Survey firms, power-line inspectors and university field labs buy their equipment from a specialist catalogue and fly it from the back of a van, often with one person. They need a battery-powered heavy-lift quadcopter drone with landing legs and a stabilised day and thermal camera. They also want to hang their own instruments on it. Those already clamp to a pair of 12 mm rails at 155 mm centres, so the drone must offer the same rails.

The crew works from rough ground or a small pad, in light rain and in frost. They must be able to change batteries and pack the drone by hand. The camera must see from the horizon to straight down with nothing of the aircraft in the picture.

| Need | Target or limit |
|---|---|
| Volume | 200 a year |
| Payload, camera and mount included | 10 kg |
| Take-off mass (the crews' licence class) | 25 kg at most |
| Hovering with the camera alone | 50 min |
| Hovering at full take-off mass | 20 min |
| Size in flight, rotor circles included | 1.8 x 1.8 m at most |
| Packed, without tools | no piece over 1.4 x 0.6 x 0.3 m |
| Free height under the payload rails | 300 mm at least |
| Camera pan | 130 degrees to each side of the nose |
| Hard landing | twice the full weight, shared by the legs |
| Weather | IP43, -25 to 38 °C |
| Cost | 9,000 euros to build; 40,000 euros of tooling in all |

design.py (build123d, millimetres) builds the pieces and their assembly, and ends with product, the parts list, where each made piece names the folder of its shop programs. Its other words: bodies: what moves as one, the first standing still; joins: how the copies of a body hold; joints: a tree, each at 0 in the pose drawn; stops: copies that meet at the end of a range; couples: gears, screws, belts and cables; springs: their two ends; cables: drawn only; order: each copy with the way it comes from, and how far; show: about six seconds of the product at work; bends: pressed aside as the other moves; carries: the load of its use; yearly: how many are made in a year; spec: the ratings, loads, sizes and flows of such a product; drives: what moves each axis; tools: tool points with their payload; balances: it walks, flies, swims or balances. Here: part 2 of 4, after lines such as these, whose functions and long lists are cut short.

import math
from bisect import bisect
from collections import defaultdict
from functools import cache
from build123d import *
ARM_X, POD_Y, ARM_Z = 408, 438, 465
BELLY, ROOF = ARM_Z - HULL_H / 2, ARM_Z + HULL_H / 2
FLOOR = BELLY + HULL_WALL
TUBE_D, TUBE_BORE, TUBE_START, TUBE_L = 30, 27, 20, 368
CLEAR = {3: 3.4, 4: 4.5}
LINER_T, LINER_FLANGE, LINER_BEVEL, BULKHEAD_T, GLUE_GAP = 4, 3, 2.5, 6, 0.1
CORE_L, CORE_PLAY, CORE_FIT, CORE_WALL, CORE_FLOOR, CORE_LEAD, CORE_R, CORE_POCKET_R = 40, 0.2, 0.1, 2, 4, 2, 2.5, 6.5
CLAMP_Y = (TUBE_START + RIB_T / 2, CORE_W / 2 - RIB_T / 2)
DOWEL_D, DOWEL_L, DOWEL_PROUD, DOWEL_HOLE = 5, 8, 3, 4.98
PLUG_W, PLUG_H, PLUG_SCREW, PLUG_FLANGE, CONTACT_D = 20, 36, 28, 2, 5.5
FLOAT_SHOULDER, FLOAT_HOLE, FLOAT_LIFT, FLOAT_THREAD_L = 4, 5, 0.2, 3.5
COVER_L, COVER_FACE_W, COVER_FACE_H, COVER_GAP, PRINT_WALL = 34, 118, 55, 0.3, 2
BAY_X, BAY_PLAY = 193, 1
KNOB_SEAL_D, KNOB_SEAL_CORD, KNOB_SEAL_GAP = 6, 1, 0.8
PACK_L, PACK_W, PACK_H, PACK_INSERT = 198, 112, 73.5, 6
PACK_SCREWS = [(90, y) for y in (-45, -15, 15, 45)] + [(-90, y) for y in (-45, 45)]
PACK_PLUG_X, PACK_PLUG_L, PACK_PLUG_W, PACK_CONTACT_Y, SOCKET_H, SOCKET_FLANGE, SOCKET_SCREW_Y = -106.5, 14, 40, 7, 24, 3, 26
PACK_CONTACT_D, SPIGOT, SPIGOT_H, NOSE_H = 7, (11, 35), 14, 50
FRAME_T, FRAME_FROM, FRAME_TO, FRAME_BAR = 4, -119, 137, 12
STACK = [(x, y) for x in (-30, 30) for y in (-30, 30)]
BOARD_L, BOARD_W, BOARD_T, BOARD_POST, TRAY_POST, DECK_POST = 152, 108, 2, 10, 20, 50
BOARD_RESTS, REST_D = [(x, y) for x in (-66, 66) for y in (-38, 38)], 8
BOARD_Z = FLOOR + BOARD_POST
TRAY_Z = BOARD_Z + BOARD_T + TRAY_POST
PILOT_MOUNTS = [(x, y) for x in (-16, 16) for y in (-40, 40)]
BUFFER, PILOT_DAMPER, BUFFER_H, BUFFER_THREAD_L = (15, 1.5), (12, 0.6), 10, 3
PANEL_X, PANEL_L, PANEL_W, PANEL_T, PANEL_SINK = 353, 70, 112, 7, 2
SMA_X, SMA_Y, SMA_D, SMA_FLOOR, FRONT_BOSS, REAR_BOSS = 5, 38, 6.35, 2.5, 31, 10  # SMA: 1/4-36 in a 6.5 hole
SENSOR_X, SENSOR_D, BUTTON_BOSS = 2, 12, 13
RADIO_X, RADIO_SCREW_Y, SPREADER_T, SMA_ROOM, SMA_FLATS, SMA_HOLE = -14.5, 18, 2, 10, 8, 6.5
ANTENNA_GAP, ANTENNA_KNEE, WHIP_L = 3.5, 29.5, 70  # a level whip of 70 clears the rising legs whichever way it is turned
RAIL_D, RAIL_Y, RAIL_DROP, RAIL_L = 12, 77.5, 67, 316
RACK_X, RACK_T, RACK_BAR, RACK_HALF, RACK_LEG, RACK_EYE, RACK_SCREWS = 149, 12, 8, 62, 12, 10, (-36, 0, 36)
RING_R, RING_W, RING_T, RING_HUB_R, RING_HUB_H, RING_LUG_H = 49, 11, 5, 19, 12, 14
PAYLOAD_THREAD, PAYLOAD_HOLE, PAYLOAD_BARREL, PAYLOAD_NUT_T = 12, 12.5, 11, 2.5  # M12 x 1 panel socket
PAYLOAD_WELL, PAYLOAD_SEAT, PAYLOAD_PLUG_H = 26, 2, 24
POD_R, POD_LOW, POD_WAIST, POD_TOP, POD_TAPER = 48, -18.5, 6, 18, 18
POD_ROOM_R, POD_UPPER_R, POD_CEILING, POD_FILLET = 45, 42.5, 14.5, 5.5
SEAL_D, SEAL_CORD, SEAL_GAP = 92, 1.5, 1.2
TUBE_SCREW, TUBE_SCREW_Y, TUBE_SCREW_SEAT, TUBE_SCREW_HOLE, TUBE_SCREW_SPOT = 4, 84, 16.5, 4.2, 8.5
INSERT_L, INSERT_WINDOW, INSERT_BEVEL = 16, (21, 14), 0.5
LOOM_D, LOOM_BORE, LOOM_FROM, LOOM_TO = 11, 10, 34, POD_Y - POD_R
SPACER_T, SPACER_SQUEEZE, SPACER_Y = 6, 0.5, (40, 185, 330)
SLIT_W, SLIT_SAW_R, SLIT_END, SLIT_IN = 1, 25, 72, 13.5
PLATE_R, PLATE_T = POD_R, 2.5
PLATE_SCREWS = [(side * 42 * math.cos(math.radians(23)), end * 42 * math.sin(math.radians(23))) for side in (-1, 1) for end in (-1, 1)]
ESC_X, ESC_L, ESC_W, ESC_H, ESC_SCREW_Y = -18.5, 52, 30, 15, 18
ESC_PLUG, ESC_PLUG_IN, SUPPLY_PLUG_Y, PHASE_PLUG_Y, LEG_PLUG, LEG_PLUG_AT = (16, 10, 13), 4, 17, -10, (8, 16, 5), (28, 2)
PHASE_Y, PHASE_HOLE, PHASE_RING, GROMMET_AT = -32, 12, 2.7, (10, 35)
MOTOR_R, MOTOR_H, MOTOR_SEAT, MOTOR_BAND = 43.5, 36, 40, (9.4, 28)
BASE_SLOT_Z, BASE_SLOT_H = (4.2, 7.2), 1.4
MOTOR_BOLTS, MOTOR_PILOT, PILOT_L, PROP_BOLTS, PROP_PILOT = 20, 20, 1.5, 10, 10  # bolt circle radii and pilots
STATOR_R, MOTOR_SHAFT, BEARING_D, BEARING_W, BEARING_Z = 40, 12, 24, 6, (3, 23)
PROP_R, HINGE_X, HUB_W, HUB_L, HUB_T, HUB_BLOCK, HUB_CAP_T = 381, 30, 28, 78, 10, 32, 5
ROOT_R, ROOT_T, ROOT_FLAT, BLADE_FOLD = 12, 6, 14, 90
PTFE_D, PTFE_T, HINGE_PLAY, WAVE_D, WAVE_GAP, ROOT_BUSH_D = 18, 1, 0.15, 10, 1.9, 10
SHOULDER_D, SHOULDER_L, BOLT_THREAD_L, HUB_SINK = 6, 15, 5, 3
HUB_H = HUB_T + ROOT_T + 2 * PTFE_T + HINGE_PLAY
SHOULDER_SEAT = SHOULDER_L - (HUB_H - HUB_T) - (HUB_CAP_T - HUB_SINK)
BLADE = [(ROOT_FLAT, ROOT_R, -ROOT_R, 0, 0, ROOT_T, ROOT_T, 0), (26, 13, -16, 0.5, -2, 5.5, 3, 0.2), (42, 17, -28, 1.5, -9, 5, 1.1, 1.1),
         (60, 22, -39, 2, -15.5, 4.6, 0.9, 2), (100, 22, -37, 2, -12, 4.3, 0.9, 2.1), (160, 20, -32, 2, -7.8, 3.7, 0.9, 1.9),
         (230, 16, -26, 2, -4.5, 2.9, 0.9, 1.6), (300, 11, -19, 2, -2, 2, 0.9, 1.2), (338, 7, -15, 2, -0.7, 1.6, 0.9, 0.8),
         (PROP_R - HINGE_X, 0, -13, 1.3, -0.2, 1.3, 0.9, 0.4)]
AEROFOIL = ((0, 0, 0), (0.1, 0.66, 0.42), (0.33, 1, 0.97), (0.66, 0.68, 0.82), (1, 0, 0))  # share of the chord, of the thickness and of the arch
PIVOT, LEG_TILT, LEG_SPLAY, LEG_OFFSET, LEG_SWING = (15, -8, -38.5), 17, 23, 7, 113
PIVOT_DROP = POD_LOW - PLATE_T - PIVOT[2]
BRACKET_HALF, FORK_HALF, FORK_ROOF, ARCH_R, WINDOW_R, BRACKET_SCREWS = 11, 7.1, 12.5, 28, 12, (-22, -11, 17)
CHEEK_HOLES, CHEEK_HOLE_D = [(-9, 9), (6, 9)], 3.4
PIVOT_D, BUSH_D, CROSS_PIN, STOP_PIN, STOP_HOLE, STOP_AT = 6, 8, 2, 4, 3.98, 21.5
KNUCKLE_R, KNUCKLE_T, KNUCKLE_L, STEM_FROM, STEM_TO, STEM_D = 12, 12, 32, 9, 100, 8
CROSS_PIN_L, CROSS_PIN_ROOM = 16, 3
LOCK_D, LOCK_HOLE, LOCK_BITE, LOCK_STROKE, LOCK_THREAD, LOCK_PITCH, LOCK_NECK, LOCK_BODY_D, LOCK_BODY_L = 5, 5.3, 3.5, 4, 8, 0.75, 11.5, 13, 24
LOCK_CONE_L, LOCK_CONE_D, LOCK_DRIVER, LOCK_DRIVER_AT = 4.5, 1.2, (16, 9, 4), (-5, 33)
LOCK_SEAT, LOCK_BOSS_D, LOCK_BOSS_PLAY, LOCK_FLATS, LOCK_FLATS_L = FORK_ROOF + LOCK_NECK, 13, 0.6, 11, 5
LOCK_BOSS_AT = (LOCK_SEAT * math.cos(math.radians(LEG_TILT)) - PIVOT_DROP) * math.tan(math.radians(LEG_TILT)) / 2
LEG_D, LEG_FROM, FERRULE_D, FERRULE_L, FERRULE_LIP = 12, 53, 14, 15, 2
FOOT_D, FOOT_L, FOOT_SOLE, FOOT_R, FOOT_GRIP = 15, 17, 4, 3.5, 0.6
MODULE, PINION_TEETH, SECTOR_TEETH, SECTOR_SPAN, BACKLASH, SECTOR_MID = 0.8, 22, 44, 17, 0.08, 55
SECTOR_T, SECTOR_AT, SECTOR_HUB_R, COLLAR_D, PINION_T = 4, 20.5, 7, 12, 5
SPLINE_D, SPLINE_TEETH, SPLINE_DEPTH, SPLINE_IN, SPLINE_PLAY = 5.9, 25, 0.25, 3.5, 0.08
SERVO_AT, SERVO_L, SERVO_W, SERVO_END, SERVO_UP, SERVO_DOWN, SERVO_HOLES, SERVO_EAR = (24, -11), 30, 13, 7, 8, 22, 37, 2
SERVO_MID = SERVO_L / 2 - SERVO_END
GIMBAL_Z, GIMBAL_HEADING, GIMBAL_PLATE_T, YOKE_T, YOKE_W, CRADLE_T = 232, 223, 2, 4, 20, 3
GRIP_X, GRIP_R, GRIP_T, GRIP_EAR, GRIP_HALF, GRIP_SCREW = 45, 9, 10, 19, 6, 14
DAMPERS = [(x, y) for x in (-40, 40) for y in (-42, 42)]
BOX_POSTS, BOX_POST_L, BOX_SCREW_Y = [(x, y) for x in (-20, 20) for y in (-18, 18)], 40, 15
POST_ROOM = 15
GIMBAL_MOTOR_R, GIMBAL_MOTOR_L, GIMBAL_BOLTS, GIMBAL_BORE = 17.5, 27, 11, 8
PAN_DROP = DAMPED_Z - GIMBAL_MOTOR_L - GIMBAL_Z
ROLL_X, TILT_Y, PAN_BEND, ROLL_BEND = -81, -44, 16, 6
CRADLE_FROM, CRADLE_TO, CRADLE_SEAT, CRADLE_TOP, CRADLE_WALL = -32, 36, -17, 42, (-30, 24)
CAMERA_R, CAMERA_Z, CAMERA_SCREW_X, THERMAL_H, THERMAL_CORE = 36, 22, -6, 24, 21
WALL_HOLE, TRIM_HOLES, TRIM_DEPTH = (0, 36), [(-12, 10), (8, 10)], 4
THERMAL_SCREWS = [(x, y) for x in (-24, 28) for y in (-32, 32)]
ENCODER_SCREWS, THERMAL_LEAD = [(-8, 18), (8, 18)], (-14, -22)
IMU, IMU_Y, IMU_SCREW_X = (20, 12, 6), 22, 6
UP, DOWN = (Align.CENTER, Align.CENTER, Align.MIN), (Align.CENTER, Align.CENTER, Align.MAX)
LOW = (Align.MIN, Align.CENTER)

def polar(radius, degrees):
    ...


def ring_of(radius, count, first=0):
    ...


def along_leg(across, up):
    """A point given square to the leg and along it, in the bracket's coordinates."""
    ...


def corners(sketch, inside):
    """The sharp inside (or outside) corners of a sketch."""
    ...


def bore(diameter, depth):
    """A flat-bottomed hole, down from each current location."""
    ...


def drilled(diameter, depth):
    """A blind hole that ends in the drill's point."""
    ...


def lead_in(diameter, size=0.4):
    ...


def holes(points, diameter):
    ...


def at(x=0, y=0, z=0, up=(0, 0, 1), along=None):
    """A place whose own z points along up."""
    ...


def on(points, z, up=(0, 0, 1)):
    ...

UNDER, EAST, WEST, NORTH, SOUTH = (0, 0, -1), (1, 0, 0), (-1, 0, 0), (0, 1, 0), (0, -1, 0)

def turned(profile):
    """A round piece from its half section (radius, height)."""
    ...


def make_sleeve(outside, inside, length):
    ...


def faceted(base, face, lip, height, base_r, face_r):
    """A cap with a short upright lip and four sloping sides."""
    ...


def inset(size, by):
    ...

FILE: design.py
@cache
def make_tube_insert():
    """Its own z points along the cross tube, y up."""
    with BuildPart() as insert:
        with BuildSketch():
            Circle(TUBE_BORE / 2 - GLUE_GAP)
            SlotOverall(*INSERT_WINDOW, mode=Mode.SUBTRACT)
        extrude(amount=INSERT_L / 2, both=True)
        chamfer(insert.edges().filter_by(Axis.Z, reverse=True), INSERT_BEVEL)
        with Locations(at(0, TUBE_BORE / 2, 0, NORTH)):
            bore(TUBE_SCREW, TUBE_BORE)
    return insert.part


@cache
def make_loom_spacer():
    return make_sleeve(TUBE_BORE + 2 * SPACER_SQUEEZE, LOOM_D, SPACER_T)


BRACKET_BOLTS = [(PIVOT[0] - PIVOT_DROP * math.tan(math.radians(LEG_TILT)), PIVOT[1] + a) for a in BRACKET_SCREWS]
LOCK_WAY = (BRACKET_BOLTS[0][0] - LOCK_BOSS_AT, PIVOT[1])
ESC_SCREWS = [(ESC_X, -ESC_SCREW_Y), (ESC_X, ESC_SCREW_Y)]


@cache
def make_pod_plate():
    """One plate serves both hands, turned over."""
    with BuildPart() as plate:
        with BuildSketch():
            Circle(PLATE_R)
            holes(PLATE_SCREWS + ESC_SCREWS, CLEAR[3])
            holes(BRACKET_BOLTS, CLEAR[4])
            holes([LOCK_WAY], LOCK_BOSS_D + LOCK_BOSS_PLAY)
            holes([GROMMET_AT], 6)  # the servo's lead leaves room here for the pod to breathe and drain
        extrude(amount=PLATE_T / 2, both=True)
    return plate.part


# ---------------------------------------------------------------- retracts

STOP_R = math.hypot(LEG_OFFSET, STOP_AT)
STOP_DOWN = LEG_SPLAY - math.degrees(math.atan2(STOP_AT, LEG_OFFSET))
SERVO_SCREWS = [along_leg(SERVO_AT[0], SERVO_AT[1] - SERVO_MID + end * SERVO_HOLES / 2) for end in (-1, 1)]
BRACKET_BASE = Plane((0, PIVOT_DROP / math.cos(math.radians(LEG_TILT)), 0), x_dir=EAST, z_dir=(0, *polar(1, LEG_TILT)))


@cache
def make_bracket_a():
    servo_y, inner = SERVO_AT[1] - SERVO_MID, SERVO_AT[0] - SERVO_W / 2 - 0.5
    with BuildPart() as bracket:
        with BuildSketch() as outline:
            Circle(ARCH_R)
            Rectangle(2 * ARCH_R, ARCH_R, align=(Align.CENTER, Align.MIN))
            with Locations(Rot(Z=LEG_SPLAY)):
                with Locations((inner - 7, servo_y)):
                    RectangleRounded(SERVO_W + 7.5, SERVO_HOLES + 7, 2, align=LOW)
            fillet(corners(outline, True), 3.2)
            with Locations(Rot(Z=LEG_SPLAY) * Pos(inner, servo_y)):
                RectangleRounded(2 * SERVO_W, SERVO_L + 1, 1.6, align=LOW, mode=Mode.SUBTRACT)
            holes([(0, 0)], BUSH_D)
            holes(CHEEK_HOLES, CHEEK_HOLE_D)
        extrude(amount=BRACKET_HALF, both=True)
        with Locations(*[at(x, y, -BRACKET_HALF, UNDER) for x, y in SERVO_SCREWS]):
            bore(3, BRACKET_HALF - FORK_HALF)
        # The window's ends stop the leg; its dowel runs along the arch
        with BuildSketch() as window:
            Circle(STOP_R)
            Circle(WINDOW_R, mode=Mode.SUBTRACT)
            Polygon((0, 0), *[polar(3 * ARCH_R, STOP_DOWN - LEG_SWING * share) for share in (0.94, 0.55, 0.15)], align=None, mode=Mode.INTERSECT)
            fillet(window.vertices().sort_by_distance((0, 0))[:2], 3.2)
            with BuildLine():
                track = CenterArc((0, 0), STOP_R, STOP_DOWN - LEG_SWING + 0.2, LEG_SWING - 0.4)
            SlotArc(track, STOP_PIN + 0.2)
        extrude(amount=BRACKET_HALF, both=True, mode=Mode.SUBTRACT)
        with Locations((0, FORK_ROOF)):
            Box(4 * ARCH_R, 2 * ARCH_R, 2 * FORK_HALF, align=(Align.CENTER, Align.MAX, Align.CENTER), mode=Mode.SUBTRACT)
        split(bisect_by=BRACKET_BASE, keep=Keep.BOTTOM)
        with BuildSketch(BRACKET_BASE):
            with Locations((0, LOCK_BOSS_AT)):
                Circle(LOCK_BOSS_D / 2)
        extrude(amount=LOCK_NECK)
        split(bisect_by=Plane.ZX.offset(LOCK_SEAT), keep=Keep.BOTTOM)
        with Locations(*[BRACKET_BASE.location * Pos(a, 0) for a in BRACKET_SCREWS]):
            bore(4, PIVOT_DROP - FORK_ROOF + 3)
        with Locations(at(0, FORK_ROOF, 0, SOUTH)):
            bore(LOCK_THREAD, LOCK_NECK)
    return bracket.part


@cache
def make_bracket_b():
    with BuildPart() as bracket:
        add(mirror(make_bracket_a(), Plane.XY, mode=Mode.PRIVATE))
    return bracket.part


CROSS_PIN_WAY, STEM_HOLE = (*polar(1, SECTOR_MID - LEG_SPLAY + 180), 0), KNUCKLE_L - STEM_FROM + 0.5
LOCK_HOLE_WAY, LOCK_HOLE_L = (*polar(1, 90 - LEG_SPLAY), 0), LOCK_BITE + 0.5


@cache
def make_leg_knuckle():
    """The leg runs along its own -y. The lock's bolt rides on the round hub until the leg is down."""
    with BuildPart() as knuckle:
        with BuildSketch() as outline:
            Circle(KNUCKLE_R)
            Polygon((0, 0), (-7, 0), (LEG_OFFSET - KNUCKLE_T / 2, -18), (LEG_OFFSET - KNUCKLE_T / 2, -KNUCKLE_L),
                    (LEG_OFFSET + KNUCKLE_T / 2, -KNUCKLE_L), (LEG_OFFSET + KNUCKLE_T / 2, -4), (KNUCKLE_R, 0), align=None)
            fillet(corners(outline, True), 4)
            fillet(corners(outline, False), 1.5)
            holes([(0, 0)], PIVOT_D)
            holes([(LEG_OFFSET, -STOP_AT)], STOP_HOLE)
        extrude(amount=KNUCKLE_T / 2, both=True)
        with Locations(at(LEG_OFFSET, -KNUCKLE_L, 0, SOUTH)):
            drilled(STEM_D, STEM_HOLE)
            lead_in(STEM_D)
        with Locations(at(up=LOCK_HOLE_WAY) * Pos(Z=KNUCKLE_R)):
            drilled(LOCK_HOLE, LOCK_HOLE_L)
        with Locations(at(up=CROSS_PIN_WAY)):
            Hole(CROSS_PIN / 2)
            with Locations(Pos(Z=KNUCKLE_R), Rot(X=180) * Pos(Z=KNUCKLE_R)):
                drilled(CROSS_PIN_ROOM, KNUCKLE_R - CROSS_PIN_L / 2 - 0.5)
        with Locations((0, 0, KNUCKLE_T / 2)):
            lead_in(PIVOT_D, 0.3)
    return knuckle.part


def spur_gear(teeth):
    """Involute teeth, 20 degrees, with a tooth on x."""
    pitch = MODULE * teeth / 2
    base, root, tip = pitch * math.cos(math.radians(20)), pitch - 1.25 * MODULE, pitch + MODULE

    def half(radius):
        angle = math.acos(min(base / radius, 1))
        return math.degrees((math.pi * MODULE / 2 - BACKLASH) / (2 * pitch) + math.tan(math.radians(20)) - math.radians(20) - math.tan(angle) + angle)

    radii = [root + (tip - root) * k / 4 for k in range(5)]
    with BuildSketch() as gear:
        with BuildLine():
            for k in range(teeth):
                middle = 360 * k / teeth
                Spline(*[polar(r, middle - half(r)) for r in radii])
                RadiusArc(polar(tip, middle - half(tip)), polar(tip, middle + half(tip)), -tip)
                Spline(*[polar(r, middle + half(r)) for r in radii])
                RadiusArc(polar(root, middle + half(root)), polar(root, 360 * (k + 1) / teeth - half(root)), -root)
        make_face()
    return gear.sketch


SECTOR_R, PIVOT_R = MODULE * (SECTOR_TEETH / 2 + 1), PIVOT_D / 2 - 0.02
SECTOR_SHAFT = [(0, -BRACKET_HALF), (PIVOT_R - 0.5, -BRACKET_HALF), (PIVOT_R, 0.5 - BRACKET_HALF), (PIVOT_R, BRACKET_HALF + 0.3),
                (COLLAR_D / 2, BRACKET_HALF + 0.3), (COLLAR_D / 2, SECTOR_AT), (SECTOR_R, SECTOR_AT), (SECTOR_R, SECTOR_AT + SECTOR_T), (0, SECTOR_AT + SECTOR_T)]


def sector_outline():
    with BuildSketch() as sector:
        spread = 180 * SECTOR_SPAN / SECTOR_TEETH
        Polygon((-3, 0), *[polar(r, angle) for r, angle in ((SECTOR_HUB_R + 3, -spread), (2 * SECTOR_R, -spread), (3 * SECTOR_R, 0),
                                                           (2 * SECTOR_R, spread), (SECTOR_HUB_R + 3, spread))], align=None)
        Circle(SECTOR_HUB_R)
        fillet(corners(sector, True), 3.2)
    return sector.sketch


@cache
def make_sector_shaft():
    with BuildPart() as shaft:
        add(turned(SECTOR_SHAFT))
        split(bisect_by=Plane.XY.offset(SECTOR_AT), keep=Keep.BOTTOM)
        with BuildSketch(Plane.XY.offset(SECTOR_AT)):
            add(spur_gear(SECTOR_TEETH))
            add(sector_outline(), mode=Mode.INTERSECT)
        extrude(amount=SECTOR_T)
        with Locations(at(PIVOT_D, 0, 0, EAST)):
            bore(CROSS_PIN, 2 * PIVOT_D)
    return shaft.part


PINION_BORE, PINION_BROACHED = 5.5, SPLINE_IN - 0.4


def serration(play=0):
    """The usual 25-tooth servo spline, 5.9 across."""
    return [polar((SPLINE_D + play) / 2 - SPLINE_DEPTH * (k % 2), 180 * k / SPLINE_TEETH) for k in range(2 * SPLINE_TEETH)]


@cache
def make_servo_pinion():
    with BuildPart() as pinion:
        extrude(spur_gear(PINION_TEETH), PINION_T)
        with BuildSketch():
            Polygon(*serration(SPLINE_PLAY), align=None)
        extrude(amount=PINION_BROACHED, mode=Mode.SUBTRACT)
        with Locations(at(up=UNDER)):
            bore(PINION_BORE, SPLINE_IN)
            bore(CLEAR[3], PINION_T)
            lead_in(PINION_BORE, 0.3)
    return pinion.part


STEM_R, STEM_L = STEM_D / 2 - 0.04, STEM_TO - STEM_FROM
STEM = [(0, 0), (STEM_R - 0.5, 0), (STEM_R, 0.5), (STEM_R, STEM_L - 0.5), (STEM_R - 0.5, STEM_L), (0, STEM_L)]
FERRULE = [(STEM_D / 2 + 0.05, 0), (FERRULE_D / 2 - 1.3, 0), (FERRULE_D / 2, 3), (FERRULE_D / 2, FERRULE_L - 1), (FERRULE_D / 2 - 0.3, FERRULE_L),
           (LEG_D / 2 + 0.05, FERRULE_L), (LEG_D / 2 + 0.05, FERRULE_LIP + 1), (STEM_D / 2 + 0.05, FERRULE_LIP + 1)]


@cache
def make_leg_stem():
    with BuildPart() as stem:
        add(turned(STEM))
        with Locations(at(STEM_D, 0, STOP_AT - STEM_FROM, EAST)):
            bore(STOP_PIN + 0.1, 2 * STEM_D)
    return stem.part


@cache
def make_leg_ferrule():
    return turned(FERRULE)


@cache
def make_foot():
    with BuildPart() as foot:
        Cylinder(FOOT_D / 2, FOOT_L, align=UP)
        fillet(foot.edges().group_by(Axis.Z)[0], FOOT_R)
        with Locations((0, 0, FOOT_L)):
            bore(LEG_D - FOOT_GRIP, FOOT_L - FOOT_SOLE)
    return foot.part


# ---------------------------------------------------------------- propellers

HUB_BOLTS, BELL_THREAD_L = ring_of(PROP_BOLTS, 4, 45), 7


@cache
def make_propeller_hub():
    with BuildPart() as hub:
        with BuildSketch():
            RectangleRounded(HUB_L, HUB_W, 9)
            holes([(-HINGE_X, 0), (HINGE_X, 0)], 5)
        extrude(amount=HUB_T)
        with Locations((-HINGE_X, 0, HUB_T), (HINGE_X, 0, HUB_T)):
            bore(WAVE_D + 0.6, WAVE_GAP - HINGE_PLAY)
            bore(SHOULDER_D, SHOULDER_SEAT)
        with BuildSketch():
            RectangleRounded(HUB_BLOCK, HUB_W, 4)
        extrude(amount=HUB_H)
        with Locations((0, 0, HUB_H)):
            bore(PROP_PILOT, HUB_H)
            with Locations(*HUB_BOLTS):
                bore(CLEAR[3], HUB_H)
        with Locations(at(up=UNDER)):
            lead_in(PROP_PILOT)
    return hub.part


@cache
def make_hub_cap():
    with BuildPart() as cap:
        with BuildSketch():
            RectangleRounded(HUB_L, HUB_W, 9)
        extrude(amount=HUB_CAP_T)
        with Locations(*[(x, y, HUB_CAP_T) for x, y in HUB_BOLTS]):
            CounterBoreHole(CLEAR[3] / 2, 3, HUB_SINK)
        with Locations((-HINGE_X, 0, HUB_CAP_T), (HINGE_X, 0, HUB_CAP_T)):
            CounterBoreHole(SHOULDER_D / 2 + 0.05, 5.25, HUB_SINK)
    return cap.part


def blade_rows(count=38):
    """The blade's table at even steps, on curves that never overshoot it."""
    xs = [row[0] for row in BLADE]
    rates = [[(q - p) / (b[0] - a[0]) for p, q in zip(a, b)] for a, b in zip(BLADE, BLADE[1:])]
    slopes = [rates[0], *([2 * p * q / (p + q) if p * q > 0 else 0 for p, q in zip(a, b)] for a, b in zip(rates, rates[1:])), rates[-1]]
    rows = []
    for i in range(count):
        x = xs[0] + (xs[-1] - xs[0]) * i / (count - 1)
        k = min(bisect(xs, x), len(xs) - 1) - 1
        step = xs[k + 1] - xs[k]
        t = (x - xs[k]) / step
        rows.append([(1 + 2 * t) * (1 - t) ** 2 * a + t * (1 - t) ** 2 * step * p + t * t * (3 - 2 * t) * b + t * t * (t - 1) * step * q
                     for a, b, p, q in zip(BLADE[k], BLADE[k + 1], slopes[k], slopes[k + 1])])
    return rows


def blade_line(x, lead, trail, lead_z, trail_z, thickness, land, arch, side):
    """Points of a section's upper face (side 1), underside (-1) or middle (0)."""
    return [Vector(x, lead + (trail - lead) * f, lead_z + (trail_z - lead_z) * f + arch * bow + side * land / 2 + (0.35 + side / 2) * (thickness - land) * full)
            for f, full, bow in AEROFOIL]


def aerofoil(*row):
    """A cambered section between two short upright lands, where the mould parts."""
    top, bottom, marks = blade_line(*row, 1), blade_line(*row, -1), [f ** 0.7 for f, *_ in AEROFOIL]
    return Wire([Edge.make_spline(top, parameters=marks), Edge.make_line(top[-1], bottom[-1]),
                 Edge.make_spline(bottom[::-1], parameters=[1 - m for m in marks[::-1]]), Edge.make_line(bottom[0], top[0])])


@cache
def make_blade_ccw():
    with BuildPart() as blade:
        with BuildSketch():
            Circle(ROOT_R)
            Rectangle(ROOT_FLAT, 2 * ROOT_R, align=LOW)
            Circle(ROOT_BUSH_D / 2 + 0.07, mode=Mode.SUBTRACT)
        extrude(amount=ROOT_T / 2, both=True)
        add(Solid.make_loft([aerofoil(*row) for row in blade_rows()]))
    return blade.part


@cache
def make_blade_cw():
    with BuildPart() as blade:
        add(mirror(make_blade_ccw(), Plane.XZ, mode=Mode.PRIVATE))
    return blade.part


ROOT_BUSH_L, ROOT_BUSH_R = ROOT_T - 0.2, SHOULDER_D / 2 + 0.01
ROOT_BUSH = [(ROOT_BUSH_R, 0), (ROOT_BUSH_D / 2, 0), (ROOT_BUSH_D / 2, ROOT_BUSH_L - 0.3), (ROOT_BUSH_D / 2 - 0.3, ROOT_BUSH_L),
             (ROOT_BUSH_R + 0.3, ROOT_BUSH_L), (ROOT_BUSH_R, ROOT_BUSH_L - 0.3)]


@cache
def make_root_bush():
    return turned(ROOT_BUSH)


# ---------------------------------------------------------------- gimbal

GRIP_Y = RAIL_Y - GRIP_SCREW
GRIP_SCREWS = [(x, y) for x in (-GRIP_X, GRIP_X) for y in (-GRIP_Y, GRIP_Y)]
GIMBAL_SCREWS = ring_of(GIMBAL_BOLTS, 3, 90)


@cache
def make_rail_clamp():
    with BuildPart() as clamp:
        with BuildSketch() as outline:
            Circle(GRIP_R)
            Rectangle(GRIP_EAR, 2 * GRIP_HALF, align=LOW)
            fillet(corners(outline, True), 3.2)
            fillet(corners(outline, False), 1)
            Circle(RAIL_D / 2 + 0.025, mode=Mode.SUBTRACT)
            Rectangle(GRIP_EAR, SLIT_W, align=LOW, mode=Mode.SUBTRACT)
        extrude(amount=GRIP_T / 2, both=True)
        with Locations(at(GRIP_SCREW, GRIP_HALF, 0, NORTH)):
            bore(CLEAR[3], GRIP_HALF)
            bore(3, 2 * GRIP_HALF)
    return clamp.part


@cache
def make_rail_plate():
    """The gimbal's posts sway in its holes; if the buffers tear, the controller box lands on it."""
    with BuildPart() as plate:
        with BuildSketch() as outline:
            Rectangle(2 * GRIP_X + 10, 2 * GRIP_Y + 9)
            with Locations((0, -GRIP_Y - 6), (0, GRIP_Y + 6)):
                RectangleRounded(2 * GRIP_X - 20, 48, 8, mode=Mode.SUBTRACT)
            fillet(corners(outline, False), 3)
            holes([*BOX_POSTS, (0, 0)], POST_ROOM)
            holes(GRIP_SCREWS + DAMPERS, CLEAR[3])
        extrude(amount=GIMBAL_PLATE_T)
    return plate.part


@cache
def make_damped_plate():
    with BuildPart() as plate:
        with BuildSketch() as outline:
            Circle(30)
            for point in DAMPERS[:2]:
                SlotCenterPoint((0, 0), point, 16)
            fillet(corners(outline, True), 6)
            holes(DAMPERS + BOX_POSTS + GIMBAL_SCREWS, CLEAR[3])
            holes([(0, 0)], GIMBAL_BORE)
        extrude(amount=GIMBAL_PLATE_T)
    return plate.part


@cache
def make_gimbal_lid():
    with BuildPart() as lid:
        with BuildSketch():
            RectangleRounded(50, 50, 5)
            holes(BOX_POSTS + [(0, -BOX_SCREW_Y), (0, BOX_SCREW_Y)], CLEAR[3])
        extrude(amount=GIMBAL_PLATE_T)
    return lid.part


def yoke_leg(length):
    """A motor pad with a strap along -x, up to where the bend starts."""
    with BuildSketch() as leg:
        Circle(GIMBAL_MOTOR_R)
        Rectangle(length, YOKE_W, align=(Align.MAX, Align.CENTER))
        fillet(corners(leg, True), 10)
        holes(ring_of(GIMBAL_BOLTS, 3), CLEAR[3])
        holes([(0, 0)], GIMBAL_BORE)
    return leg.sketch


def yoke(first, second, radius):
    """A strap bent square. One pad lies on z = 0 at x = first, the other on x = 0 at z = second; these are the inner faces."""
    with BuildPart() as arm:
        extrude(Plane((first, 0, 0)) * yoke_leg(first - radius), -YOKE_T)
        extrude(Plane((0, 0, second), x_dir=(0, 0, 1), z_dir=EAST) * yoke_leg(second - radius), -YOKE_T)
        with BuildSketch(Plane.XZ):
            with Locations((radius, radius)):
                Circle(radius + YOKE_T)
                Circle(radius, mode=Mode.SUBTRACT)
                Rectangle(2 * radius + YOKE_T, 2 * radius + YOKE_T, align=(Align.MAX, Align.MAX), mode=Mode.INTERSECT)
        extrude(amount=YOKE_W / 2, both=True)
    return arm.part


PAN_ARM = (GIMBAL_MOTOR_L - ROLL_X, PAN_DROP - YOKE_T, PAN_BEND)
ROLL_ARM = (-ROLL_X - YOKE_T, GIMBAL_MOTOR_L - TILT_Y, ROLL_BEND)


@cache
def make_pan_arm():
    return yoke(*PAN_ARM)


@cache
def make_roll_arm():
    return yoke(*ROLL_ARM)

def cradle_wall(motor_side):
    """Seen from the tilt motor's side; the far wall has the same holes, for the driver."""
    with BuildSketch() as wall:
        with Locations((CRADLE_WALL[0], CRADLE_SEAT + CRADLE_T)):
            Rectangle(CRADLE_WALL[1] - CRADLE_WALL[0], CRADLE_TOP - CRADLE_SEAT - CRADLE_T, align=(Align.MIN, Align.MIN))
        fillet(wall.vertices().group_by(Axis.Y)[-1], 8)
        holes(GIMBAL_SCREWS, CLEAR[3] if motor_side else 5)
        holes([(0, 0)], GIMBAL_BORE)
        if not motor_side:
            holes([*ENCODER_SCREWS, WALL_HOLE], CLEAR[3])
    return wall.sketch


def cradle_floor():
    with BuildSketch() as floor:
        with Locations((CRADLE_FROM, 0)):
            RectangleRounded(CRADLE_TO - CRADLE_FROM, -2 * TILT_Y - 4 * CRADLE_T, 1.5, align=LOW)
        holes([(CAMERA_SCREW_X, 0)], 6.6)
        holes([THERMAL_LEAD], GIMBAL_BORE)
        holes(THERMAL_SCREWS, 3)
        holes([(-IMU_SCREW_X, IMU_Y), (IMU_SCREW_X, IMU_Y)], CLEAR[3])
    return floor.sketch


@cache
def make_camera_cradle():
    with BuildPart() as cradle:
        extrude(Pos(Z=CRADLE_SEAT) * cradle_floor(), -CRADLE_T)
        extrude(Plane.XZ.offset(-TILT_Y) * cradle_wall(True), -CRADLE_T)
        extrude(Plane.XZ.offset(TILT_Y) * cradle_wall(False), CRADLE_T)
        for side in (-1, 1):
            with BuildSketch(Plane.YZ.offset(CRADLE_WALL[0])):
                with Locations((side * (-TILT_Y - 2 * CRADLE_T), CRADLE_SEAT + CRADLE_T)):
                    Circle(2 * CRADLE_T)
                    Circle(CRADLE_T, mode=Mode.SUBTRACT)
                    Rectangle(3 * CRADLE_T, 3 * CRADLE_T, align=(Align.MIN if side > 0 else Align.MAX, Align.MAX), mode=Mode.INTERSECT)
            extrude(amount=CRADLE_WALL[1] - CRADLE_WALL[0])
    return cradle.part


THERMAL_FRONT = CRADLE_TO - PRINT_WALL - 0.3


@cache
def make_thermal_housing():
    length, lens_z = CRADLE_TO - CRADLE_FROM, PRINT_WALL + THERMAL_CORE / 2
    with BuildPart() as housing:
        with BuildSketch():
            with Locations((CRADLE_FROM, 0)):
                RectangleRounded(length, -2 * TILT_Y, 2, align=LOW)
        extrude(amount=THERMAL_H)
        with BuildSketch(Plane.XY.offset(PRINT_WALL)):
            with Locations((CRADLE_FROM + PRINT_WALL, 0)):
                Rectangle(length - 2 * PRINT_WALL, -2 * TILT_Y - 14, align=LOW)
            holes(THERMAL_SCREWS, 10.4)
            with Locations(*[(x, math.copysign(-TILT_Y - 8, y)) for x, y in THERMAL_SCREWS]):
                Rectangle(10.4, 8, mode=Mode.SUBTRACT)
            with Locations(*[(CRADLE_TO - 14, side * (THERMAL_CORE / 2 + 1.3)) for side in (-1, 1)]):
                Rectangle(28, 2, mode=Mode.SUBTRACT)
        extrude(amount=THERMAL_H, mode=Mode.SUBTRACT)
        with Locations(at(CRADLE_TO, 0, lens_z, EAST)):
            Cone(9.5, 7.5, 2, align=UP)
            Cylinder(5, 2 * PRINT_WALL + 0.2, mode=Mode.SUBTRACT)
        with Locations(*[at(x, y, 0, UNDER) for x, y in THERMAL_SCREWS]):
            CounterBoreHole(CLEAR[3] / 2, 3.2, THERMAL_H - 5)
        # Two blind holes in the side, for trim weights
        with Locations(*[at(x, -TILT_Y, z, NORTH) for x, z in TRIM_HOLES]):
            bore(CLEAR[3], TRIM_DEPTH)
    return housing.part


# ---------------------------------------------------------------- bought units

@cache
def make_cross_tube():
    """Its own x points to the fuselage's middle. The holes for dowel and screws are drilled in the jig that sets the motors upright."""
    with BuildPart() as tube:
        add(make_sleeve(TUBE_D, TUBE_BORE, TUBE_L))
        with Locations(at(TUBE_D / 2, 0, CLAMP_Y[1] - TUBE_START, EAST)):
            bore(DOWEL_D + 0.05, TUBE_D / 2)
        with Locations(at(0, TUBE_D / 2, POD_Y - TUBE_SCREW_Y - TUBE_START, NORTH)):
            bore(TUBE_SCREW_HOLE, TUBE_D)
    return tube.part


@cache
def make_rack_rail():
    """The bond in the eyes carries it. The rail screws, through its outer wall, place it while the epoxy cures and keep it if the bond fails."""
    with BuildPart() as rail:
        add(make_sleeve(RAIL_D, RAIL_D - 3, RAIL_L))
        with Locations(*[at(RAIL_D / 2, 0, RAIL_L / 2 + end * RACK_X, EAST) for end in (-1, 1)]):
            bore(CLEAR[3], RAIL_D / 2)
    return rail.part


@cache
def make_motor_base():
    with BuildPart() as base:
        add(turned([(0, -PILOT_L), (MOTOR_PILOT / 2, -PILOT_L), (MOTOR_PILOT / 2, 0), (25, 0), (25, 1.5), (MOTOR_R, 1.5), (MOTOR_R, MOTOR_BAND[0] - 0.4),
                    (MOTOR_R - 2, MOTOR_BAND[0] - 0.4), (MOTOR_R - 2, 3), (25, 3), (25, 8), (15, 8), (15, BEARING_Z[1] + BEARING_W),
                    (BEARING_D / 2, BEARING_Z[1] + BEARING_W), (BEARING_D / 2, BEARING_Z[1]), (10.5, BEARING_Z[1]), (10.5, BEARING_Z[0] + BEARING_W),
                    (BEARING_D / 2, BEARING_Z[0] + BEARING_W), (BEARING_D / 2, BEARING_Z[0]), (9, BEARING_Z[0]), (9, 0), (0, 0)]))
        with PolarLocations(MOTOR_R, 12, 15):
            with Locations(*[(0, 0, z) for z in BASE_SLOT_Z]):
                Box(8, 13, BASE_SLOT_H, mode=Mode.SUBTRACT)
        with Locations((0, PHASE_Y, 3)):
            bore(PHASE_HOLE, 3)
        with Locations((0, -MOTOR_R, 3)):
            Box(9, 8, 5, mode=Mode.SUBTRACT)
        with Locations(*[at(x, y, 0, UNDER) for x, y in ring_of(MOTOR_BOLTS, 4, 45)]):
            bore(4, 8)
    return base.part


@cache
def make_motor_stator():
    with BuildPart() as stator:
        with BuildSketch(Plane.XY.offset(MOTOR_BAND[0] + 0.4)):
            Circle(STATOR_R)
            Circle(15, mode=Mode.SUBTRACT)
            with PolarLocations(STATOR_R - 4, 36):
                Rectangle(10, 1.4, mode=Mode.SUBTRACT)
            with PolarLocations(22.5, 6):
                Circle(5.5, mode=Mode.SUBTRACT)
        extrude(amount=18)
    return stator.part


@cache
def make_motor_magnets():
    with BuildPart() as ring:
        with BuildSketch(Plane.XY.offset(MOTOR_BAND[0])):
            Circle(MOTOR_R)
            Circle(STATOR_R + 0.4, mode=Mode.SUBTRACT)
            with PolarLocations(STATOR_R + 0.4, 42):
                Rectangle(3, 1, mode=Mode.SUBTRACT)
        extrude(amount=MOTOR_BAND[1] - MOTOR_BAND[0])
    return ring.part


@cache
def make_motor_bell():
    shaft, top = MOTOR_SHAFT / 2 - 0.02, BEARING_Z[1] + BEARING_W
    with BuildPart() as bell:
        add(turned([(0, 1), (7.5, 1), (7.5, BEARING_Z[0] - 0.05), (shaft, BEARING_Z[0] - 0.05), (shaft, top + 0.05), (7.5, top + 0.05), (7.5, top + 1), (16.5, top + 1),
                    (16.5, MOTOR_H - 2.5), (MOTOR_R - 2, MOTOR_H - 2.5), (MOTOR_R - 2, MOTOR_BAND[1]), (MOTOR_R, MOTOR_BAND[1]), (MOTOR_R, MOTOR_H - 1),
                    (MOTOR_R - 1, MOTOR_H), (17.5, MOTOR_H), (16.5, MOTOR_SEAT), (PROP_PILOT / 2 - 0.02, MOTOR_SEAT), (PROP_PILOT / 2 - 0.02, MOTOR_SEAT + 2.5),
                    (PROP_PILOT / 2 - 0.5, MOTOR_SEAT + 3), (0, MOTOR_SEAT + 3)]))
        with PolarLocations(MOTOR_R, 12, 15):
            with Locations((0, 0, MOTOR_BAND[1] + 3)):
                Box(8, 13, 2.6, mode=Mode.SUBTRACT)
        with BuildSketch(Plane.XY.offset(MOTOR_H)):
            with PolarLocations(30, 6):
                RectangleRounded(14, 19, 4)
        extrude(amount=-3, mode=Mode.SUBTRACT)
        with Locations(*[(x, y, MOTOR_SEAT) for x, y in HUB_BOLTS]):
            bore(3, BELL_THREAD_L)
    return bell.part


@cache
def make_box(length, width, height, radius, threads=(), from_top=False):
    """A cased unit on z = 0, with M3 holes in its underside or its top."""
    with BuildPart() as box:
        with BuildSketch():
            RectangleRounded(length, width, radius)
        extrude(amount=height)
        for x, y in threads:
            with Locations(at(x, y, height) if from_top else at(x, y, 0, UNDER)):
                bore(3, 5)
    return box.part


ESC_THREADS, RADIO_THREADS = ((0, -ESC_SCREW_Y), (0, ESC_SCREW_Y)), ((0, -RADIO_SCREW_Y), (0, RADIO_SCREW_Y))
BOX_THREADS, ENCODER_THREADS = ((0, -BOX_SCREW_Y), (0, BOX_SCREW_Y)), tuple((x, 8) for x, _ in ENCODER_SCREWS)
IMU_THREADS = ((-IMU_SCREW_X, 0), (IMU_SCREW_X, 0))
RADIO_H, GNSS_H, BOX_L, BOX_W, BOX_H = 13, 10, 32, 48, 23
BOX_SOCKETS, BOX_SOCKET_DEPTH = [(2, 15, 10, 6), (0, 6, 22, 4)], 5


@cache
def make_speed_controller():
    """Two sockets in its top take the supply plug and the motor's plug."""
    with BuildPart() as controller:
        add(make_box(ESC_W, ESC_L, ESC_H, 3, ESC_THREADS))
        with BuildSketch(Plane.XY.offset(ESC_H)):
            with Locations((0, SUPPLY_PLUG_Y), (0, PHASE_PLUG_Y)):
                RectangleRounded(*ESC_PLUG[:2], 2)
        extrude(amount=-ESC_PLUG_IN, mode=Mode.SUBTRACT)
    return controller.part


@cache
def make_gimbal_controller():
    """A spare power socket and a signal header are sunk in its front."""
    with BuildPart() as controller:
        add(make_box(BOX_L, BOX_W, BOX_H, 3, BOX_THREADS, True))
        with BuildSketch(Plane.YZ.offset(-BOX_L / 2)):
            for y, z, width, height in BOX_SOCKETS:
                with Locations((y, z)):
                    RectangleRounded(width, height, 1)
        extrude(amount=BOX_SOCKET_DEPTH, mode=Mode.SUBTRACT)
    return controller.part


LOCK_TIP, LOCK_BOLT_L = KNUCKLE_R - LOCK_BITE - FORK_ROOF, 30


@cache
def make_lock_case():
    """Tightened on its shoulder by the two flats, its threaded nose ends on z = 0, flush with the fork's roof."""
    top, room = LOCK_NECK + LOCK_BODY_L, LOCK_TIP + LOCK_BOLT_L + LOCK_STROKE
    with BuildPart() as case:
        add(turned([(LOCK_D / 2 + 0.02, 0), (LOCK_THREAD / 2, 0), (LOCK_THREAD / 2, LOCK_NECK), (LOCK_BODY_D / 2, LOCK_NECK), (LOCK_BODY_D / 2, top), (0, top),
                    (0, room), (LOCK_CONE_D / 2 + 0.02, room), (LOCK_D / 2 + 0.02, room - LOCK_CONE_L)]))
        with Locations(*[(side * (LOCK_FLATS + LOCK_BODY_D) / 2, 0, top) for side in (-1, 1)]):
            Box(LOCK_BODY_D, LOCK_BODY_D, LOCK_FLATS_L, align=DOWN, mode=Mode.SUBTRACT)
    return case.part


@cache
def make_lock_bolt():
    top = LOCK_TIP + LOCK_BOLT_L
    return turned([(0, LOCK_TIP), (LOCK_D / 2 - 0.5, LOCK_TIP), (LOCK_D / 2, LOCK_TIP + 0.5), (LOCK_D / 2, top - LOCK_CONE_L), (LOCK_CONE_D / 2, top), (0, top)])


@cache
def make_servo_case():
    with BuildPart() as case:
        with BuildSketch(Plane.XY.offset(-SERVO_DOWN)):
            with Locations((-SERVO_MID, 0)):
                RectangleRounded(SERVO_L, SERVO_W, 1.5)
        extrude(amount=SERVO_DOWN + SERVO_UP)
        with BuildSketch():
            with Locations((-SERVO_MID, 0)):
                RectangleRounded(SERVO_HOLES + 7, SERVO_W, 2)
            holes([(end * SERVO_HOLES / 2 - SERVO_MID, 0) for end in (-1, 1)], CLEAR[3])
        extrude(amount=SERVO_EAR)
        with Locations((0, 0, SERVO_UP)):
            bore(SPLINE_D + 0.1, 5)
    return case.part


SPLINE_TOP = SECTOR_AT - 0.5 - BRACKET_HALF + SPLINE_IN


@cache
def make_servo_output():
    with BuildPart() as output:
        with Locations((0, 0, SERVO_UP)):
            Cylinder(SPLINE_D / 2, 5, align=DOWN)
        with BuildSketch(Plane.XY.offset(SERVO_UP)):
            Polygon(*serration(), align=None)
        extrude(amount=SPLINE_TOP - SERVO_UP - 0.5)
        with Locations((0, 0, SPLINE_TOP)):
            Cylinder(SPLINE_D / 2 - SPLINE_DEPTH - 0.1, 1, align=DOWN)
            bore(3, 6)
    return output.part


PACK_NOSE = FLOOR + FRAME_T + SOCKET_H + 0.3 - ROOF
PACK_POLES = {"plus": -PACK_CONTACT_Y, "minus": PACK_CONTACT_Y}


@cache
def make_battery_pack():
    """Hangs from z = 0. Its live contacts lie sunk in a spigot under the nose."""
    with BuildPart() as pack:
        with BuildSketch():
            RectangleRounded(PACK_L, PACK_W, 5)
        extrude(amount=-PACK_H)
        chamfer(pack.edges().group_by(Axis.Z)[0], 2)
        with BuildSketch(Plane.XY.offset(PACK_NOSE)):
            with Locations((PACK_PLUG_X - PACK_PLUG_L / 2, 0)):
                RectangleRounded(2 * PACK_PLUG_L, PACK_PLUG_W, 5, align=LOW)
        extrude(amount=NOSE_H)
        with Locations(at(PACK_PLUG_X, 0, PACK_NOSE, UNDER, EAST)):
            add(faceted(SPIGOT, inset(SPIGOT, 0.7), SPIGOT_H - 1, SPIGOT_H, 4, 3.3))
        with Locations(*[at(PACK_PLUG_X, y, PACK_NOSE - SPIGOT_H, UNDER) for y in PACK_POLES.values()]):
            bore(PACK_CONTACT_D + 0.04, SPIGOT_H)
            lead_in(PACK_CONTACT_D + 0.04)
        with Locations(*PACK_SCREWS):
            bore(3, PACK_INSERT)
    return pack.part


@cache
def make_battery_socket():
    """Its two pins stand inside a shroud, which takes the pack's spigot before they touch."""
    floor, room = SOCKET_H - SPIGOT_H, inset(SPIGOT, -0.15)
    with BuildPart() as socket:
        with BuildSketch():
            RectangleRounded(PACK_PLUG_L, 2 * SOCKET_SCREW_Y + 9, 3)
            holes([(0, -SOCKET_SCREW_Y), (0, SOCKET_SCREW_Y)], FLOAT_HOLE)
        extrude(amount=SOCKET_FLANGE)
        Box(PACK_PLUG_L, PACK_PLUG_W, SOCKET_H, align=UP)
        with Locations((0, 0, floor)):
            add(faceted(room, inset(room, -0.7), SPIGOT_H - 1, SPIGOT_H, 4, 4.7), mode=Mode.SUBTRACT)
        with Locations(*[(0, y, floor) for y in PACK_POLES.values()]):
            add(turned([(0, 0), (PACK_CONTACT_D / 2, 0), (PACK_CONTACT_D / 2, SPIGOT_H - 4), (PACK_CONTACT_D / 2 - 0.6, SPIGOT_H - 3), (0, SPIGOT_H - 3)]))
    return socket.part


PLUG_BACK, SOCKET_BACK = 9, 12


def connector(back, front, hole):
    """A flanged shell: the flange bears on z = 0, the wires leave at z = back, the mating face is at z = -front."""
    with BuildPart() as shell:
        with BuildSketch():
            RectangleRounded(PLUG_W + 6, 2 * PLUG_SCREW + 9, 3)
            holes([(0, -PLUG_SCREW), (0, PLUG_SCREW)], hole)
        extrude(amount=PLUG_FLANGE)
        with BuildSketch(Plane.XY.offset(-front)):
            RectangleRounded(PLUG_W, PLUG_H, 3.5)
        extrude(amount=front + back)
    return shell.part


CONTACTS = [(0, -10), (0, 10)]


@cache
def make_arm_plug():
    with BuildPart() as plug:
        add(connector(PLUG_BACK, CORE_FLOOR, CLEAR[3]))
        with Locations(*[(x, y, -CORE_FLOOR) for x, y in CONTACTS]):
            Cylinder(CONTACT_D / 2, 12, align=DOWN)
        with Locations((0, 0, -CORE_FLOOR)):
            Box(14, 6, 7, align=DOWN)
    return plug.part


@cache
def make_arm_socket():
    with BuildPart() as socket:
        add(connector(SOCKET_BACK, BULKHEAD_T - 0.3, FLOAT_HOLE))
        with Locations(*[at(x, y, 0.3 - BULKHEAD_T, UNDER) for x, y in CONTACTS]):
            bore(CONTACT_D + 0.04, 14)
            lead_in(CONTACT_D + 0.04, 1)
        Box(14.4, 6.4, 2 * BULKHEAD_T - 0.6, mode=Mode.SUBTRACT)
    return socket.part


@cache
def make_autopilot():
    with BuildPart() as pilot:
        with BuildSketch():
            RectangleRounded(44, 92, 4)
            holes(PILOT_MOUNTS, CLEAR[3])
        extrude(amount=2)
        Box(44, 70, 15, align=UP)
        with BuildSketch():
            RectangleRounded(38, 38, 3)
        extrude(amount=31)
        with Locations(*[(x, y, 15) for x in (-13, 0, 13) for y in (-27, 27)]):
            Box(10, 5, 4, align=DOWN, mode=Mode.SUBTRACT)
    return pilot.part


@cache
def make_buffer(diameter, wall):
    """A hollow ball between two tapped bosses."""
    with BuildPart() as buffer:
        with BuildSketch(Plane.XZ):
            with Locations((0, BUFFER_H / 2)):
                Ellipse(diameter / 2, BUFFER_H / 2 - 0.5)
                Ellipse(diameter / 2 - wall, BUFFER_H / 2 - 0.5 - wall, mode=Mode.SUBTRACT)
            with Locations((0, BUFFER_THREAD_L / 2), (0, BUFFER_H - BUFFER_THREAD_L / 2)):
                Rectangle(6, BUFFER_THREAD_L)
            split(bisect_by=Plane.YZ.offset(1.5))
        revolve(axis=Axis.Z)
    return buffer.part


@cache
def make_nut(size, across, height):
    with BuildPart() as nut:
        with BuildSketch():
            RegularPolygon(across / 2, 6, major_radius=False)
            Circle(size / 2, mode=Mode.SUBTRACT)
        extrude(amount=height)
    return nut.part


@cache
def make_sma_socket():
    with BuildPart() as socket:
        with BuildSketch():
            RegularPolygon(SMA_FLATS / 2, 6, major_radius=False)
        extrude(amount=-2)
        Cylinder(SMA_D / 2, 11, align=UP)
        Cylinder(2, 6, align=DOWN)
    return socket.part


@cache
def make_antenna_base():
    with BuildPart() as base:
        add(turned([(SMA_D / 2, 0), (4.6, 0), (4.6, 12), (4.1, 13), (4.1, ANTENNA_KNEE + 2), (2.5, ANTENNA_KNEE + 4), (0, ANTENNA_KNEE + 4), (0, 6), (SMA_D / 2, 6)]))
        with Locations((0, 0, ANTENNA_KNEE - 4.2)):
            Box(10, 3.4, 10, align=UP, mode=Mode.SUBTRACT)
    return base.part


@cache
def make_antenna_whip():
    with BuildPart() as whip:
        with BuildSketch(Plane.XZ):
            with Locations((0, 4)):
                SlotCenterToCenter(8, 7, rotation=90)
        extrude(amount=1.7, both=True)
        with Locations((0, 0, 7)):
            Cylinder(3.7, WHIP_L - 7, align=UP)
        fillet(whip.edges().group_by(Axis.Z)[-1], 2.5)
    return whip.part


@cache
def make_stub_antenna():
    return turned([(SMA_D / 2, 0), (4.6, 0), (4.6, 12), (3.8, 14), (3.8, 54), (2, 56), (0, 56), (0, 6), (SMA_D / 2, 6)])


@cache
def make_panel_unit(head, barrel):
    """A round sensor or button: its head stands on z = 0, its threaded barrel goes through the panel."""
    return turned([(0, -barrel), (SENSOR_D / 2, -barrel), (SENSOR_D / 2, 0), (7.5, 0), (7.5, head - 0.5), (7, head), (4.5, head), (4.5, head - 0.6), (0, head - 0.6)])


@cache
def make_payload_socket():
    return turned([(0, -PAYLOAD_BARREL), (PAYLOAD_THREAD / 2, -PAYLOAD_BARREL), (PAYLOAD_THREAD / 2, 0), (8, 0), (8, 1.5), (4.5, 1.5), (4.5, -7), (0, -7)])


@cache
def make_payload_plug():
    with BuildPart() as plug:
        add(turned([(0, -6), (4.52, -6), (4.52, 1.5), (6, 1.5), (6, PAYLOAD_PLUG_H), (0, PAYLOAD_PLUG_H)]))
        with Locations(at(0, 0, PAYLOAD_PLUG_H - 5, EAST)):
            Cylinder(4, 20, align=UP)
    return plug.part


@cache
def make_gimbal_stator():
    with BuildPart() as stator:
        add(turned([(GIMBAL_BORE / 2 + 1.05, 0), (GIMBAL_MOTOR_R, 0), (GIMBAL_MOTOR_R, 8), (14.5, 8), (14.5, 20.6), (GIMBAL_BORE / 2 + 1.05, 20.6)]))
        with Locations(*[at(x, y, 0, UNDER) for x, y in ring_of(GIMBAL_BOLTS, 3)]):
            bore(3, 5.5)
    return stator.part


@cache
def make_gimbal_rotor():
    with BuildPart() as rotor:
        add(turned([(GIMBAL_BORE / 2, 2), (GIMBAL_BORE / 2 + 1, 2), (GIMBAL_BORE / 2 + 1, 20.7), (14.9, 20.7), (14.9, 8.4), (GIMBAL_MOTOR_R, 8.4), (GIMBAL_MOTOR_R, 21),
                    (GIMBAL_MOTOR_R - 1, 22), (GIMBAL_MOTOR_R - 1, GIMBAL_MOTOR_L), (GIMBAL_BORE / 2, GIMBAL_MOTOR_L)]))
        with Locations(*[(x, y, GIMBAL_MOTOR_L) for x, y in ring_of(GIMBAL_BOLTS, 3)]):
            bore(3, 5.7)
    return rotor.part


@cache
def make_camera():
    """A lens-style zoom camera; its foot has the 1/4-20 tripod thread."""
    with BuildPart() as camera:
        with BuildSketch():
            Polygon((-34, 0), (-34, CAMERA_R - 2), (-32, CAMERA_R), (20, CAMERA_R), (22, CAMERA_R - 2), (22, 30), (38, 30), (39, 29), (39, 26),
                    (50, 26), (50, 22), (48, 22), (48, 0), align=None)
        revolve(axis=Axis.X)
        with Locations((CAMERA_SCREW_X + 4, 0, CRADLE_SEAT - CAMERA_Z)):
            Box(26, 26, 10, align=UP)
        with Locations(at(CAMERA_SCREW_X, 0, CRADLE_SEAT - CAMERA_Z, UNDER)):
            bore(6.35, 6.5)
        with BuildSketch(Plane.YZ.offset(48)):
            RectangleRounded(30, 24, 2)
        extrude(amount=-3, mode=Mode.SUBTRACT)
    return camera.part


@cache
def make_camera_lens():
    return turned([(0, 0), (8, 0), (8, 0.6), (5, 1.5), (0, 2)])


@cache
def make_thermal_core():
    with BuildPart() as core:
        with Locations((0, 0, -8)):
            Box(THERMAL_CORE, THERMAL_CORE, 20, align=DOWN)
        Cylinder(7, 8, align=DOWN)
    return core.part


# ---------------------------------------------------------------- fasteners

def socket_screw(head, size, length, key):
    """head: the half section above the bearing face."""
    with BuildPart() as screw:
        add(turned([(0, -length), (0.39 * size, -length), (size / 2, 0.11 * size - length), (size / 2, 0), *head, (0, head[-1][1])]))
        with BuildSketch(Plane.XY.offset(head[-1][1])):
            RegularPolygon(key / 2, 6, major_radius=False)
        extrude(amount=-0.55 * head[-1][1], mode=Mode.SUBTRACT)
    return screw.part


@cache
def make_cap_screw(size, length):
    radius, key = {3: (2.75, 2.5), 4: (3.5, 3)}[size]
    return socket_screw([(radius, 0), (radius, 0.9 * size), (0.9 * radius, size)], size, length, key)


@cache
def make_button_screw(size, length):
    radius, key = {3: (2.85, 2), 4: (3.8, 2.5), 6.35: (5.5, 4)}[size]
    return socket_screw([(radius, 0), (radius, 0.09 * size), (0.8 * radius, 0.35 * size), (0.45 * radius, 0.55 * size)], size, length, key)


# Screw: standard, size, length
SCREWS = {
    "Ring screw": ("ISO7380", 3, 12), "Buffer screw": ("ISO7380", 3, 5), "GNSS screw": ("ISO7380", 3, 6), "Top cover screw": ("ISO7380", 3, 10),
    "Guide screw": ("ISO7380", 3, 6), "Tube screw": ("ISO7380", TUBE_SCREW, 8), "Rack screw": ("ISO7380", 4, 14), "Rail screw": ("ISO4762", 3, 8),
    "Pack screw": ("ISO7380", 3, 8), "Panel screw": ("ISO7380", 3, 12), "Radio screw": ("ISO7380", 3, 8),
    "Plug screw": ("ISO4762", 3, 6), "Clamp screw": ("ISO4762", 3, 12), "End cover screw": ("ISO4762", 3, 40), "Receiver screw": ("ISO7380", 3, 8),
    "Pinch screw": ("ISO4762", 3, 10), "Plate screw": ("ISO7380", 3, 8), "Controller screw": ("ISO7380", 3, 6), "Bracket screw": ("ISO4762", 4, 8),
    "Motor screw": ("ISO4762", 4, 10), "Hub screw": ("ISO4762", 3, 25), "Servo screw": ("ISO7380", 3, 6), "Pinion screw": ("ISO7380", 3, 6),
    "Rail clamp screw": ("ISO4762", 3, 14), "Gimbal screw": ("ISO7380", 3, 6), "Yoke screw": ("ISO7380", 3, 8), "Housing screw": ("ISO7380", 3, 8),
}


def make_screw(name):
    standard, size, length = SCREWS[name]
    return (make_button_screw if standard == "ISO7380" else make_cap_screw)(size, length)


@cache
def make_shoulder_screw():
    """The shoulder's end seats on z = 0."""
    radius = SHOULDER_D / 2 - 0.015
    head = [(radius, 0), (radius, SHOULDER_L), (5, SHOULDER_L), (5, SHOULDER_L + 4), (4.5, SHOULDER_L + 4.5)]
    with BuildPart() as screw:
        add(turned([(0, -BOLT_THREAD_L), (2, -BOLT_THREAD_L), (2.5, 0.5 - BOLT_THREAD_L), (2.5, 0), *head, (0, head[-1][1])]))
        with BuildSketch(Plane.XY.offset(head[-1][1])):
            RegularPolygon(1.5, 6, major_radius=False)
        extrude(amount=-2.4, mode=Mode.SUBTRACT)
    return screw.part


@cache
def make_float_screw(flange):
    """The shoulder's end seats on z = 0."""
    top = flange + FLOAT_LIFT
    return socket_screw([(FLOAT_SHOULDER / 2, 0), (FLOAT_SHOULDER / 2, top), (3.75, top), (3.75, top + 1.7), (3.45, top + 2)], 3, FLOAT_THREAD_L, 2)


@cache
def make_dowel(size, length):
    radius = size / 2 + 0.005  # m6
    return turned([(0, 0), (0.4 * size, 0), (radius, 0.1 * size), (radius, length - 0.1 * size), (0.4 * size, length), (0, length)])


@cache
def make_spring_pin():
    with BuildPart() as pin:
        Cylinder(CROSS_PIN / 2, CROSS_PIN_L)
        chamfer(pin.edges().filter_by(GeomType.CIRCLE), 0.45, 0.2)
        Cylinder(CROSS_PIN / 2 - 0.4, CROSS_PIN_L, mode=Mode.SUBTRACT)
        with Locations((0, -CROSS_PIN / 2, 0)):
            Box(0.24, CROSS_PIN, CROSS_PIN_L, mode=Mode.SUBTRACT)
    return pin.part


@cache
def make_standoff(length, stud=0):
    with BuildPart() as standoff:
        with BuildSketch():
            RegularPolygon(2.75, 6, major_radius=False)
        extrude(amount=length)
        if stud:
            Cylinder(1.5, stud, align=DOWN)
        with Locations(at(z=length), *[at(up=UNDER)] * (not stud)):
            bore(3, min(length / 2 + 1, 7))
    return standoff.part


@cache
def make_wave_spring():
    return make_sleeve(WAVE_D, 7, WAVE_GAP)


@cache
def make_insert():
    return turned([(1.5, -6), (2, -6), (2, 0), (1.5, 0)])


@cache
def make_pivot_bush():
    return turned([(PIVOT_D / 2, -3), (BUSH_D / 2 - 0.3, -3), (BUSH_D / 2, -2.5), (BUSH_D / 2, 0), (6, 0), (6, 1), (PIVOT_D / 2 + 0.3, 1), (PIVOT_D / 2, 0.7)])


@cache
def make_pod_seal():
    with BuildPart() as seal:
        Torus((SEAL_D + SEAL_CORD) / 2, SEAL_CORD / 2)
    return seal.part


@cache
def make_knob_seal():
    with BuildPart() as seal:
        Torus((KNOB_SEAL_D + KNOB_SEAL_CORD) / 2, KNOB_SEAL_CORD / 2)
    return seal.part


@cache
def make_grommet():
    half = PLATE_T / 2
    return turned([(2, -half - 1.2), (4.5, -half - 1.2), (4.5, -half), (3, -half), (3, half), (4.5, half), (4.5, half + 1.2), (2, half + 1.2)])


PHASES = ring_of(PHASE_RING, 3, 90)


@cache
def make_phase_grommet():
    wall, radius = POD_TOP - POD_CEILING, PHASE_HOLE / 2
    with BuildPart() as grommet:
        add(turned([(0, -1.2), (radius + 0.8, -1.2), (radius + 0.8, 0), (radius, 0), (radius, wall), (radius + 0.8, wall), (radius + 0.8, wall + 1.2), (0, wall + 1.2)]))
        with Locations(*PHASES):
            Hole(1.5)
    return grommet.part


@cache
def make_cable_bush():
    grip = GIMBAL_BORE / 2 + 0.15
    return turned([(2.5, -3), (grip - 0.5, -3), (grip, -2.4), (grip, 0), (5.5, 0), (5.5, 1), (2.5, 1)])


@cache
def make_accessory_plug():
    with BuildPart() as plug:
        Box(12, 4.2, 6, align=DOWN)
        with Locations((0, -2.1, -3)):
            Box(4, 2, 5)
        with Locations((0, 0, -6)):
            with GridLocations(1.25, 0, 8, 1):
                Box(0.6, 1.6, 4, mode=Mode.SUBTRACT)
    return plug.part


# ---------------------------------------------------------------- where every copy stands

PLACES, BODIES, SETS = defaultdict(list), defaultdict(list), defaultdict(list)


def place(name, body, station, frame, *spots):
    """Enters copies of a piece: the body that carries them, and the station (pod, arm, bay) that they belong to."""
    for spot in spots or [Location()]:
        PLACES[name].append(frame * spot)
        copy = f"{name}-{len(PLACES[name])}"
        BODIES[body].append(copy)
        SETS[name, station].append(copy)


def point(frame, x=0, y=0, z=0):
    return [round(v, 3) for v in (frame * Pos(x, y, z)).position]


def way(frame, x, y, z):
    return [round(v, 5) for v in (frame * Pos(x, y, z)).position - frame.position]


WORLD = Location()
ENDS = {"front": Rot(Z=180), "rear": Location()}
ARMS = {end: turn * at(ARM_X, 0, ARM_Z, EAST, NORTH) for end, turn in ENDS.items()}
BAYS = {end: turn * Pos(BAY_X, 0, 0) for end, turn in ENDS.items()}
PANELS = {end: turn * at(PANEL_X, 0, BELLY, UNDER, EAST) for end, turn in ENDS.items()}
# Corner: its arm, the signs of x and y, the propeller's heading, and how far its leg rises (one lies 7 under the other)
CORNERS = {"front left": ("front", -1, -1, 38, 108.5), "front right": ("front", -1, 1, -55, 111.9),
           "rear left": ("rear", 1, -1, -54, 108.5), "rear right": ("rear", 1, 1, 44, 111.9)}
PODS, RETRACTS, LATCHES, LOCKS, ROTORS, KNOBS = {}, {}, {}, {}, {}, {}

place("Fuselage", "frame", "", at(z=ARM_Z))
place("Payload ring", "frame", "", at(0, 0, BELLY, UNDER, EAST))
place("Ring screw", "frame", "", WORLD, *on(STACK, BELLY - RING_T, UNDER))
place("Payload socket", "frame", "", at(0, 0, BELLY - PAYLOAD_SEAT, UNDER))
place("Payload nut", "frame", "", at(z=FLOOR))
place("Payload plug", "frame", "", at(0, 0, BELLY - PAYLOAD_SEAT, UNDER, EAST))  # the gimbal slides aside on its rails to free the plug
place("Board standoff", "frame", "", WORLD, *on(STACK, FLOOR))
place("Power board", "frame", "", at(z=BOARD_Z))
place("Board rest", "frame", "", WORLD, *on(BOARD_RESTS, FLOOR))
place("Tray standoff", "frame", "", WORLD, *on(STACK, BOARD_Z + BOARD_T))
place("Avionics tray", "frame", "", at(z=TRAY_Z))
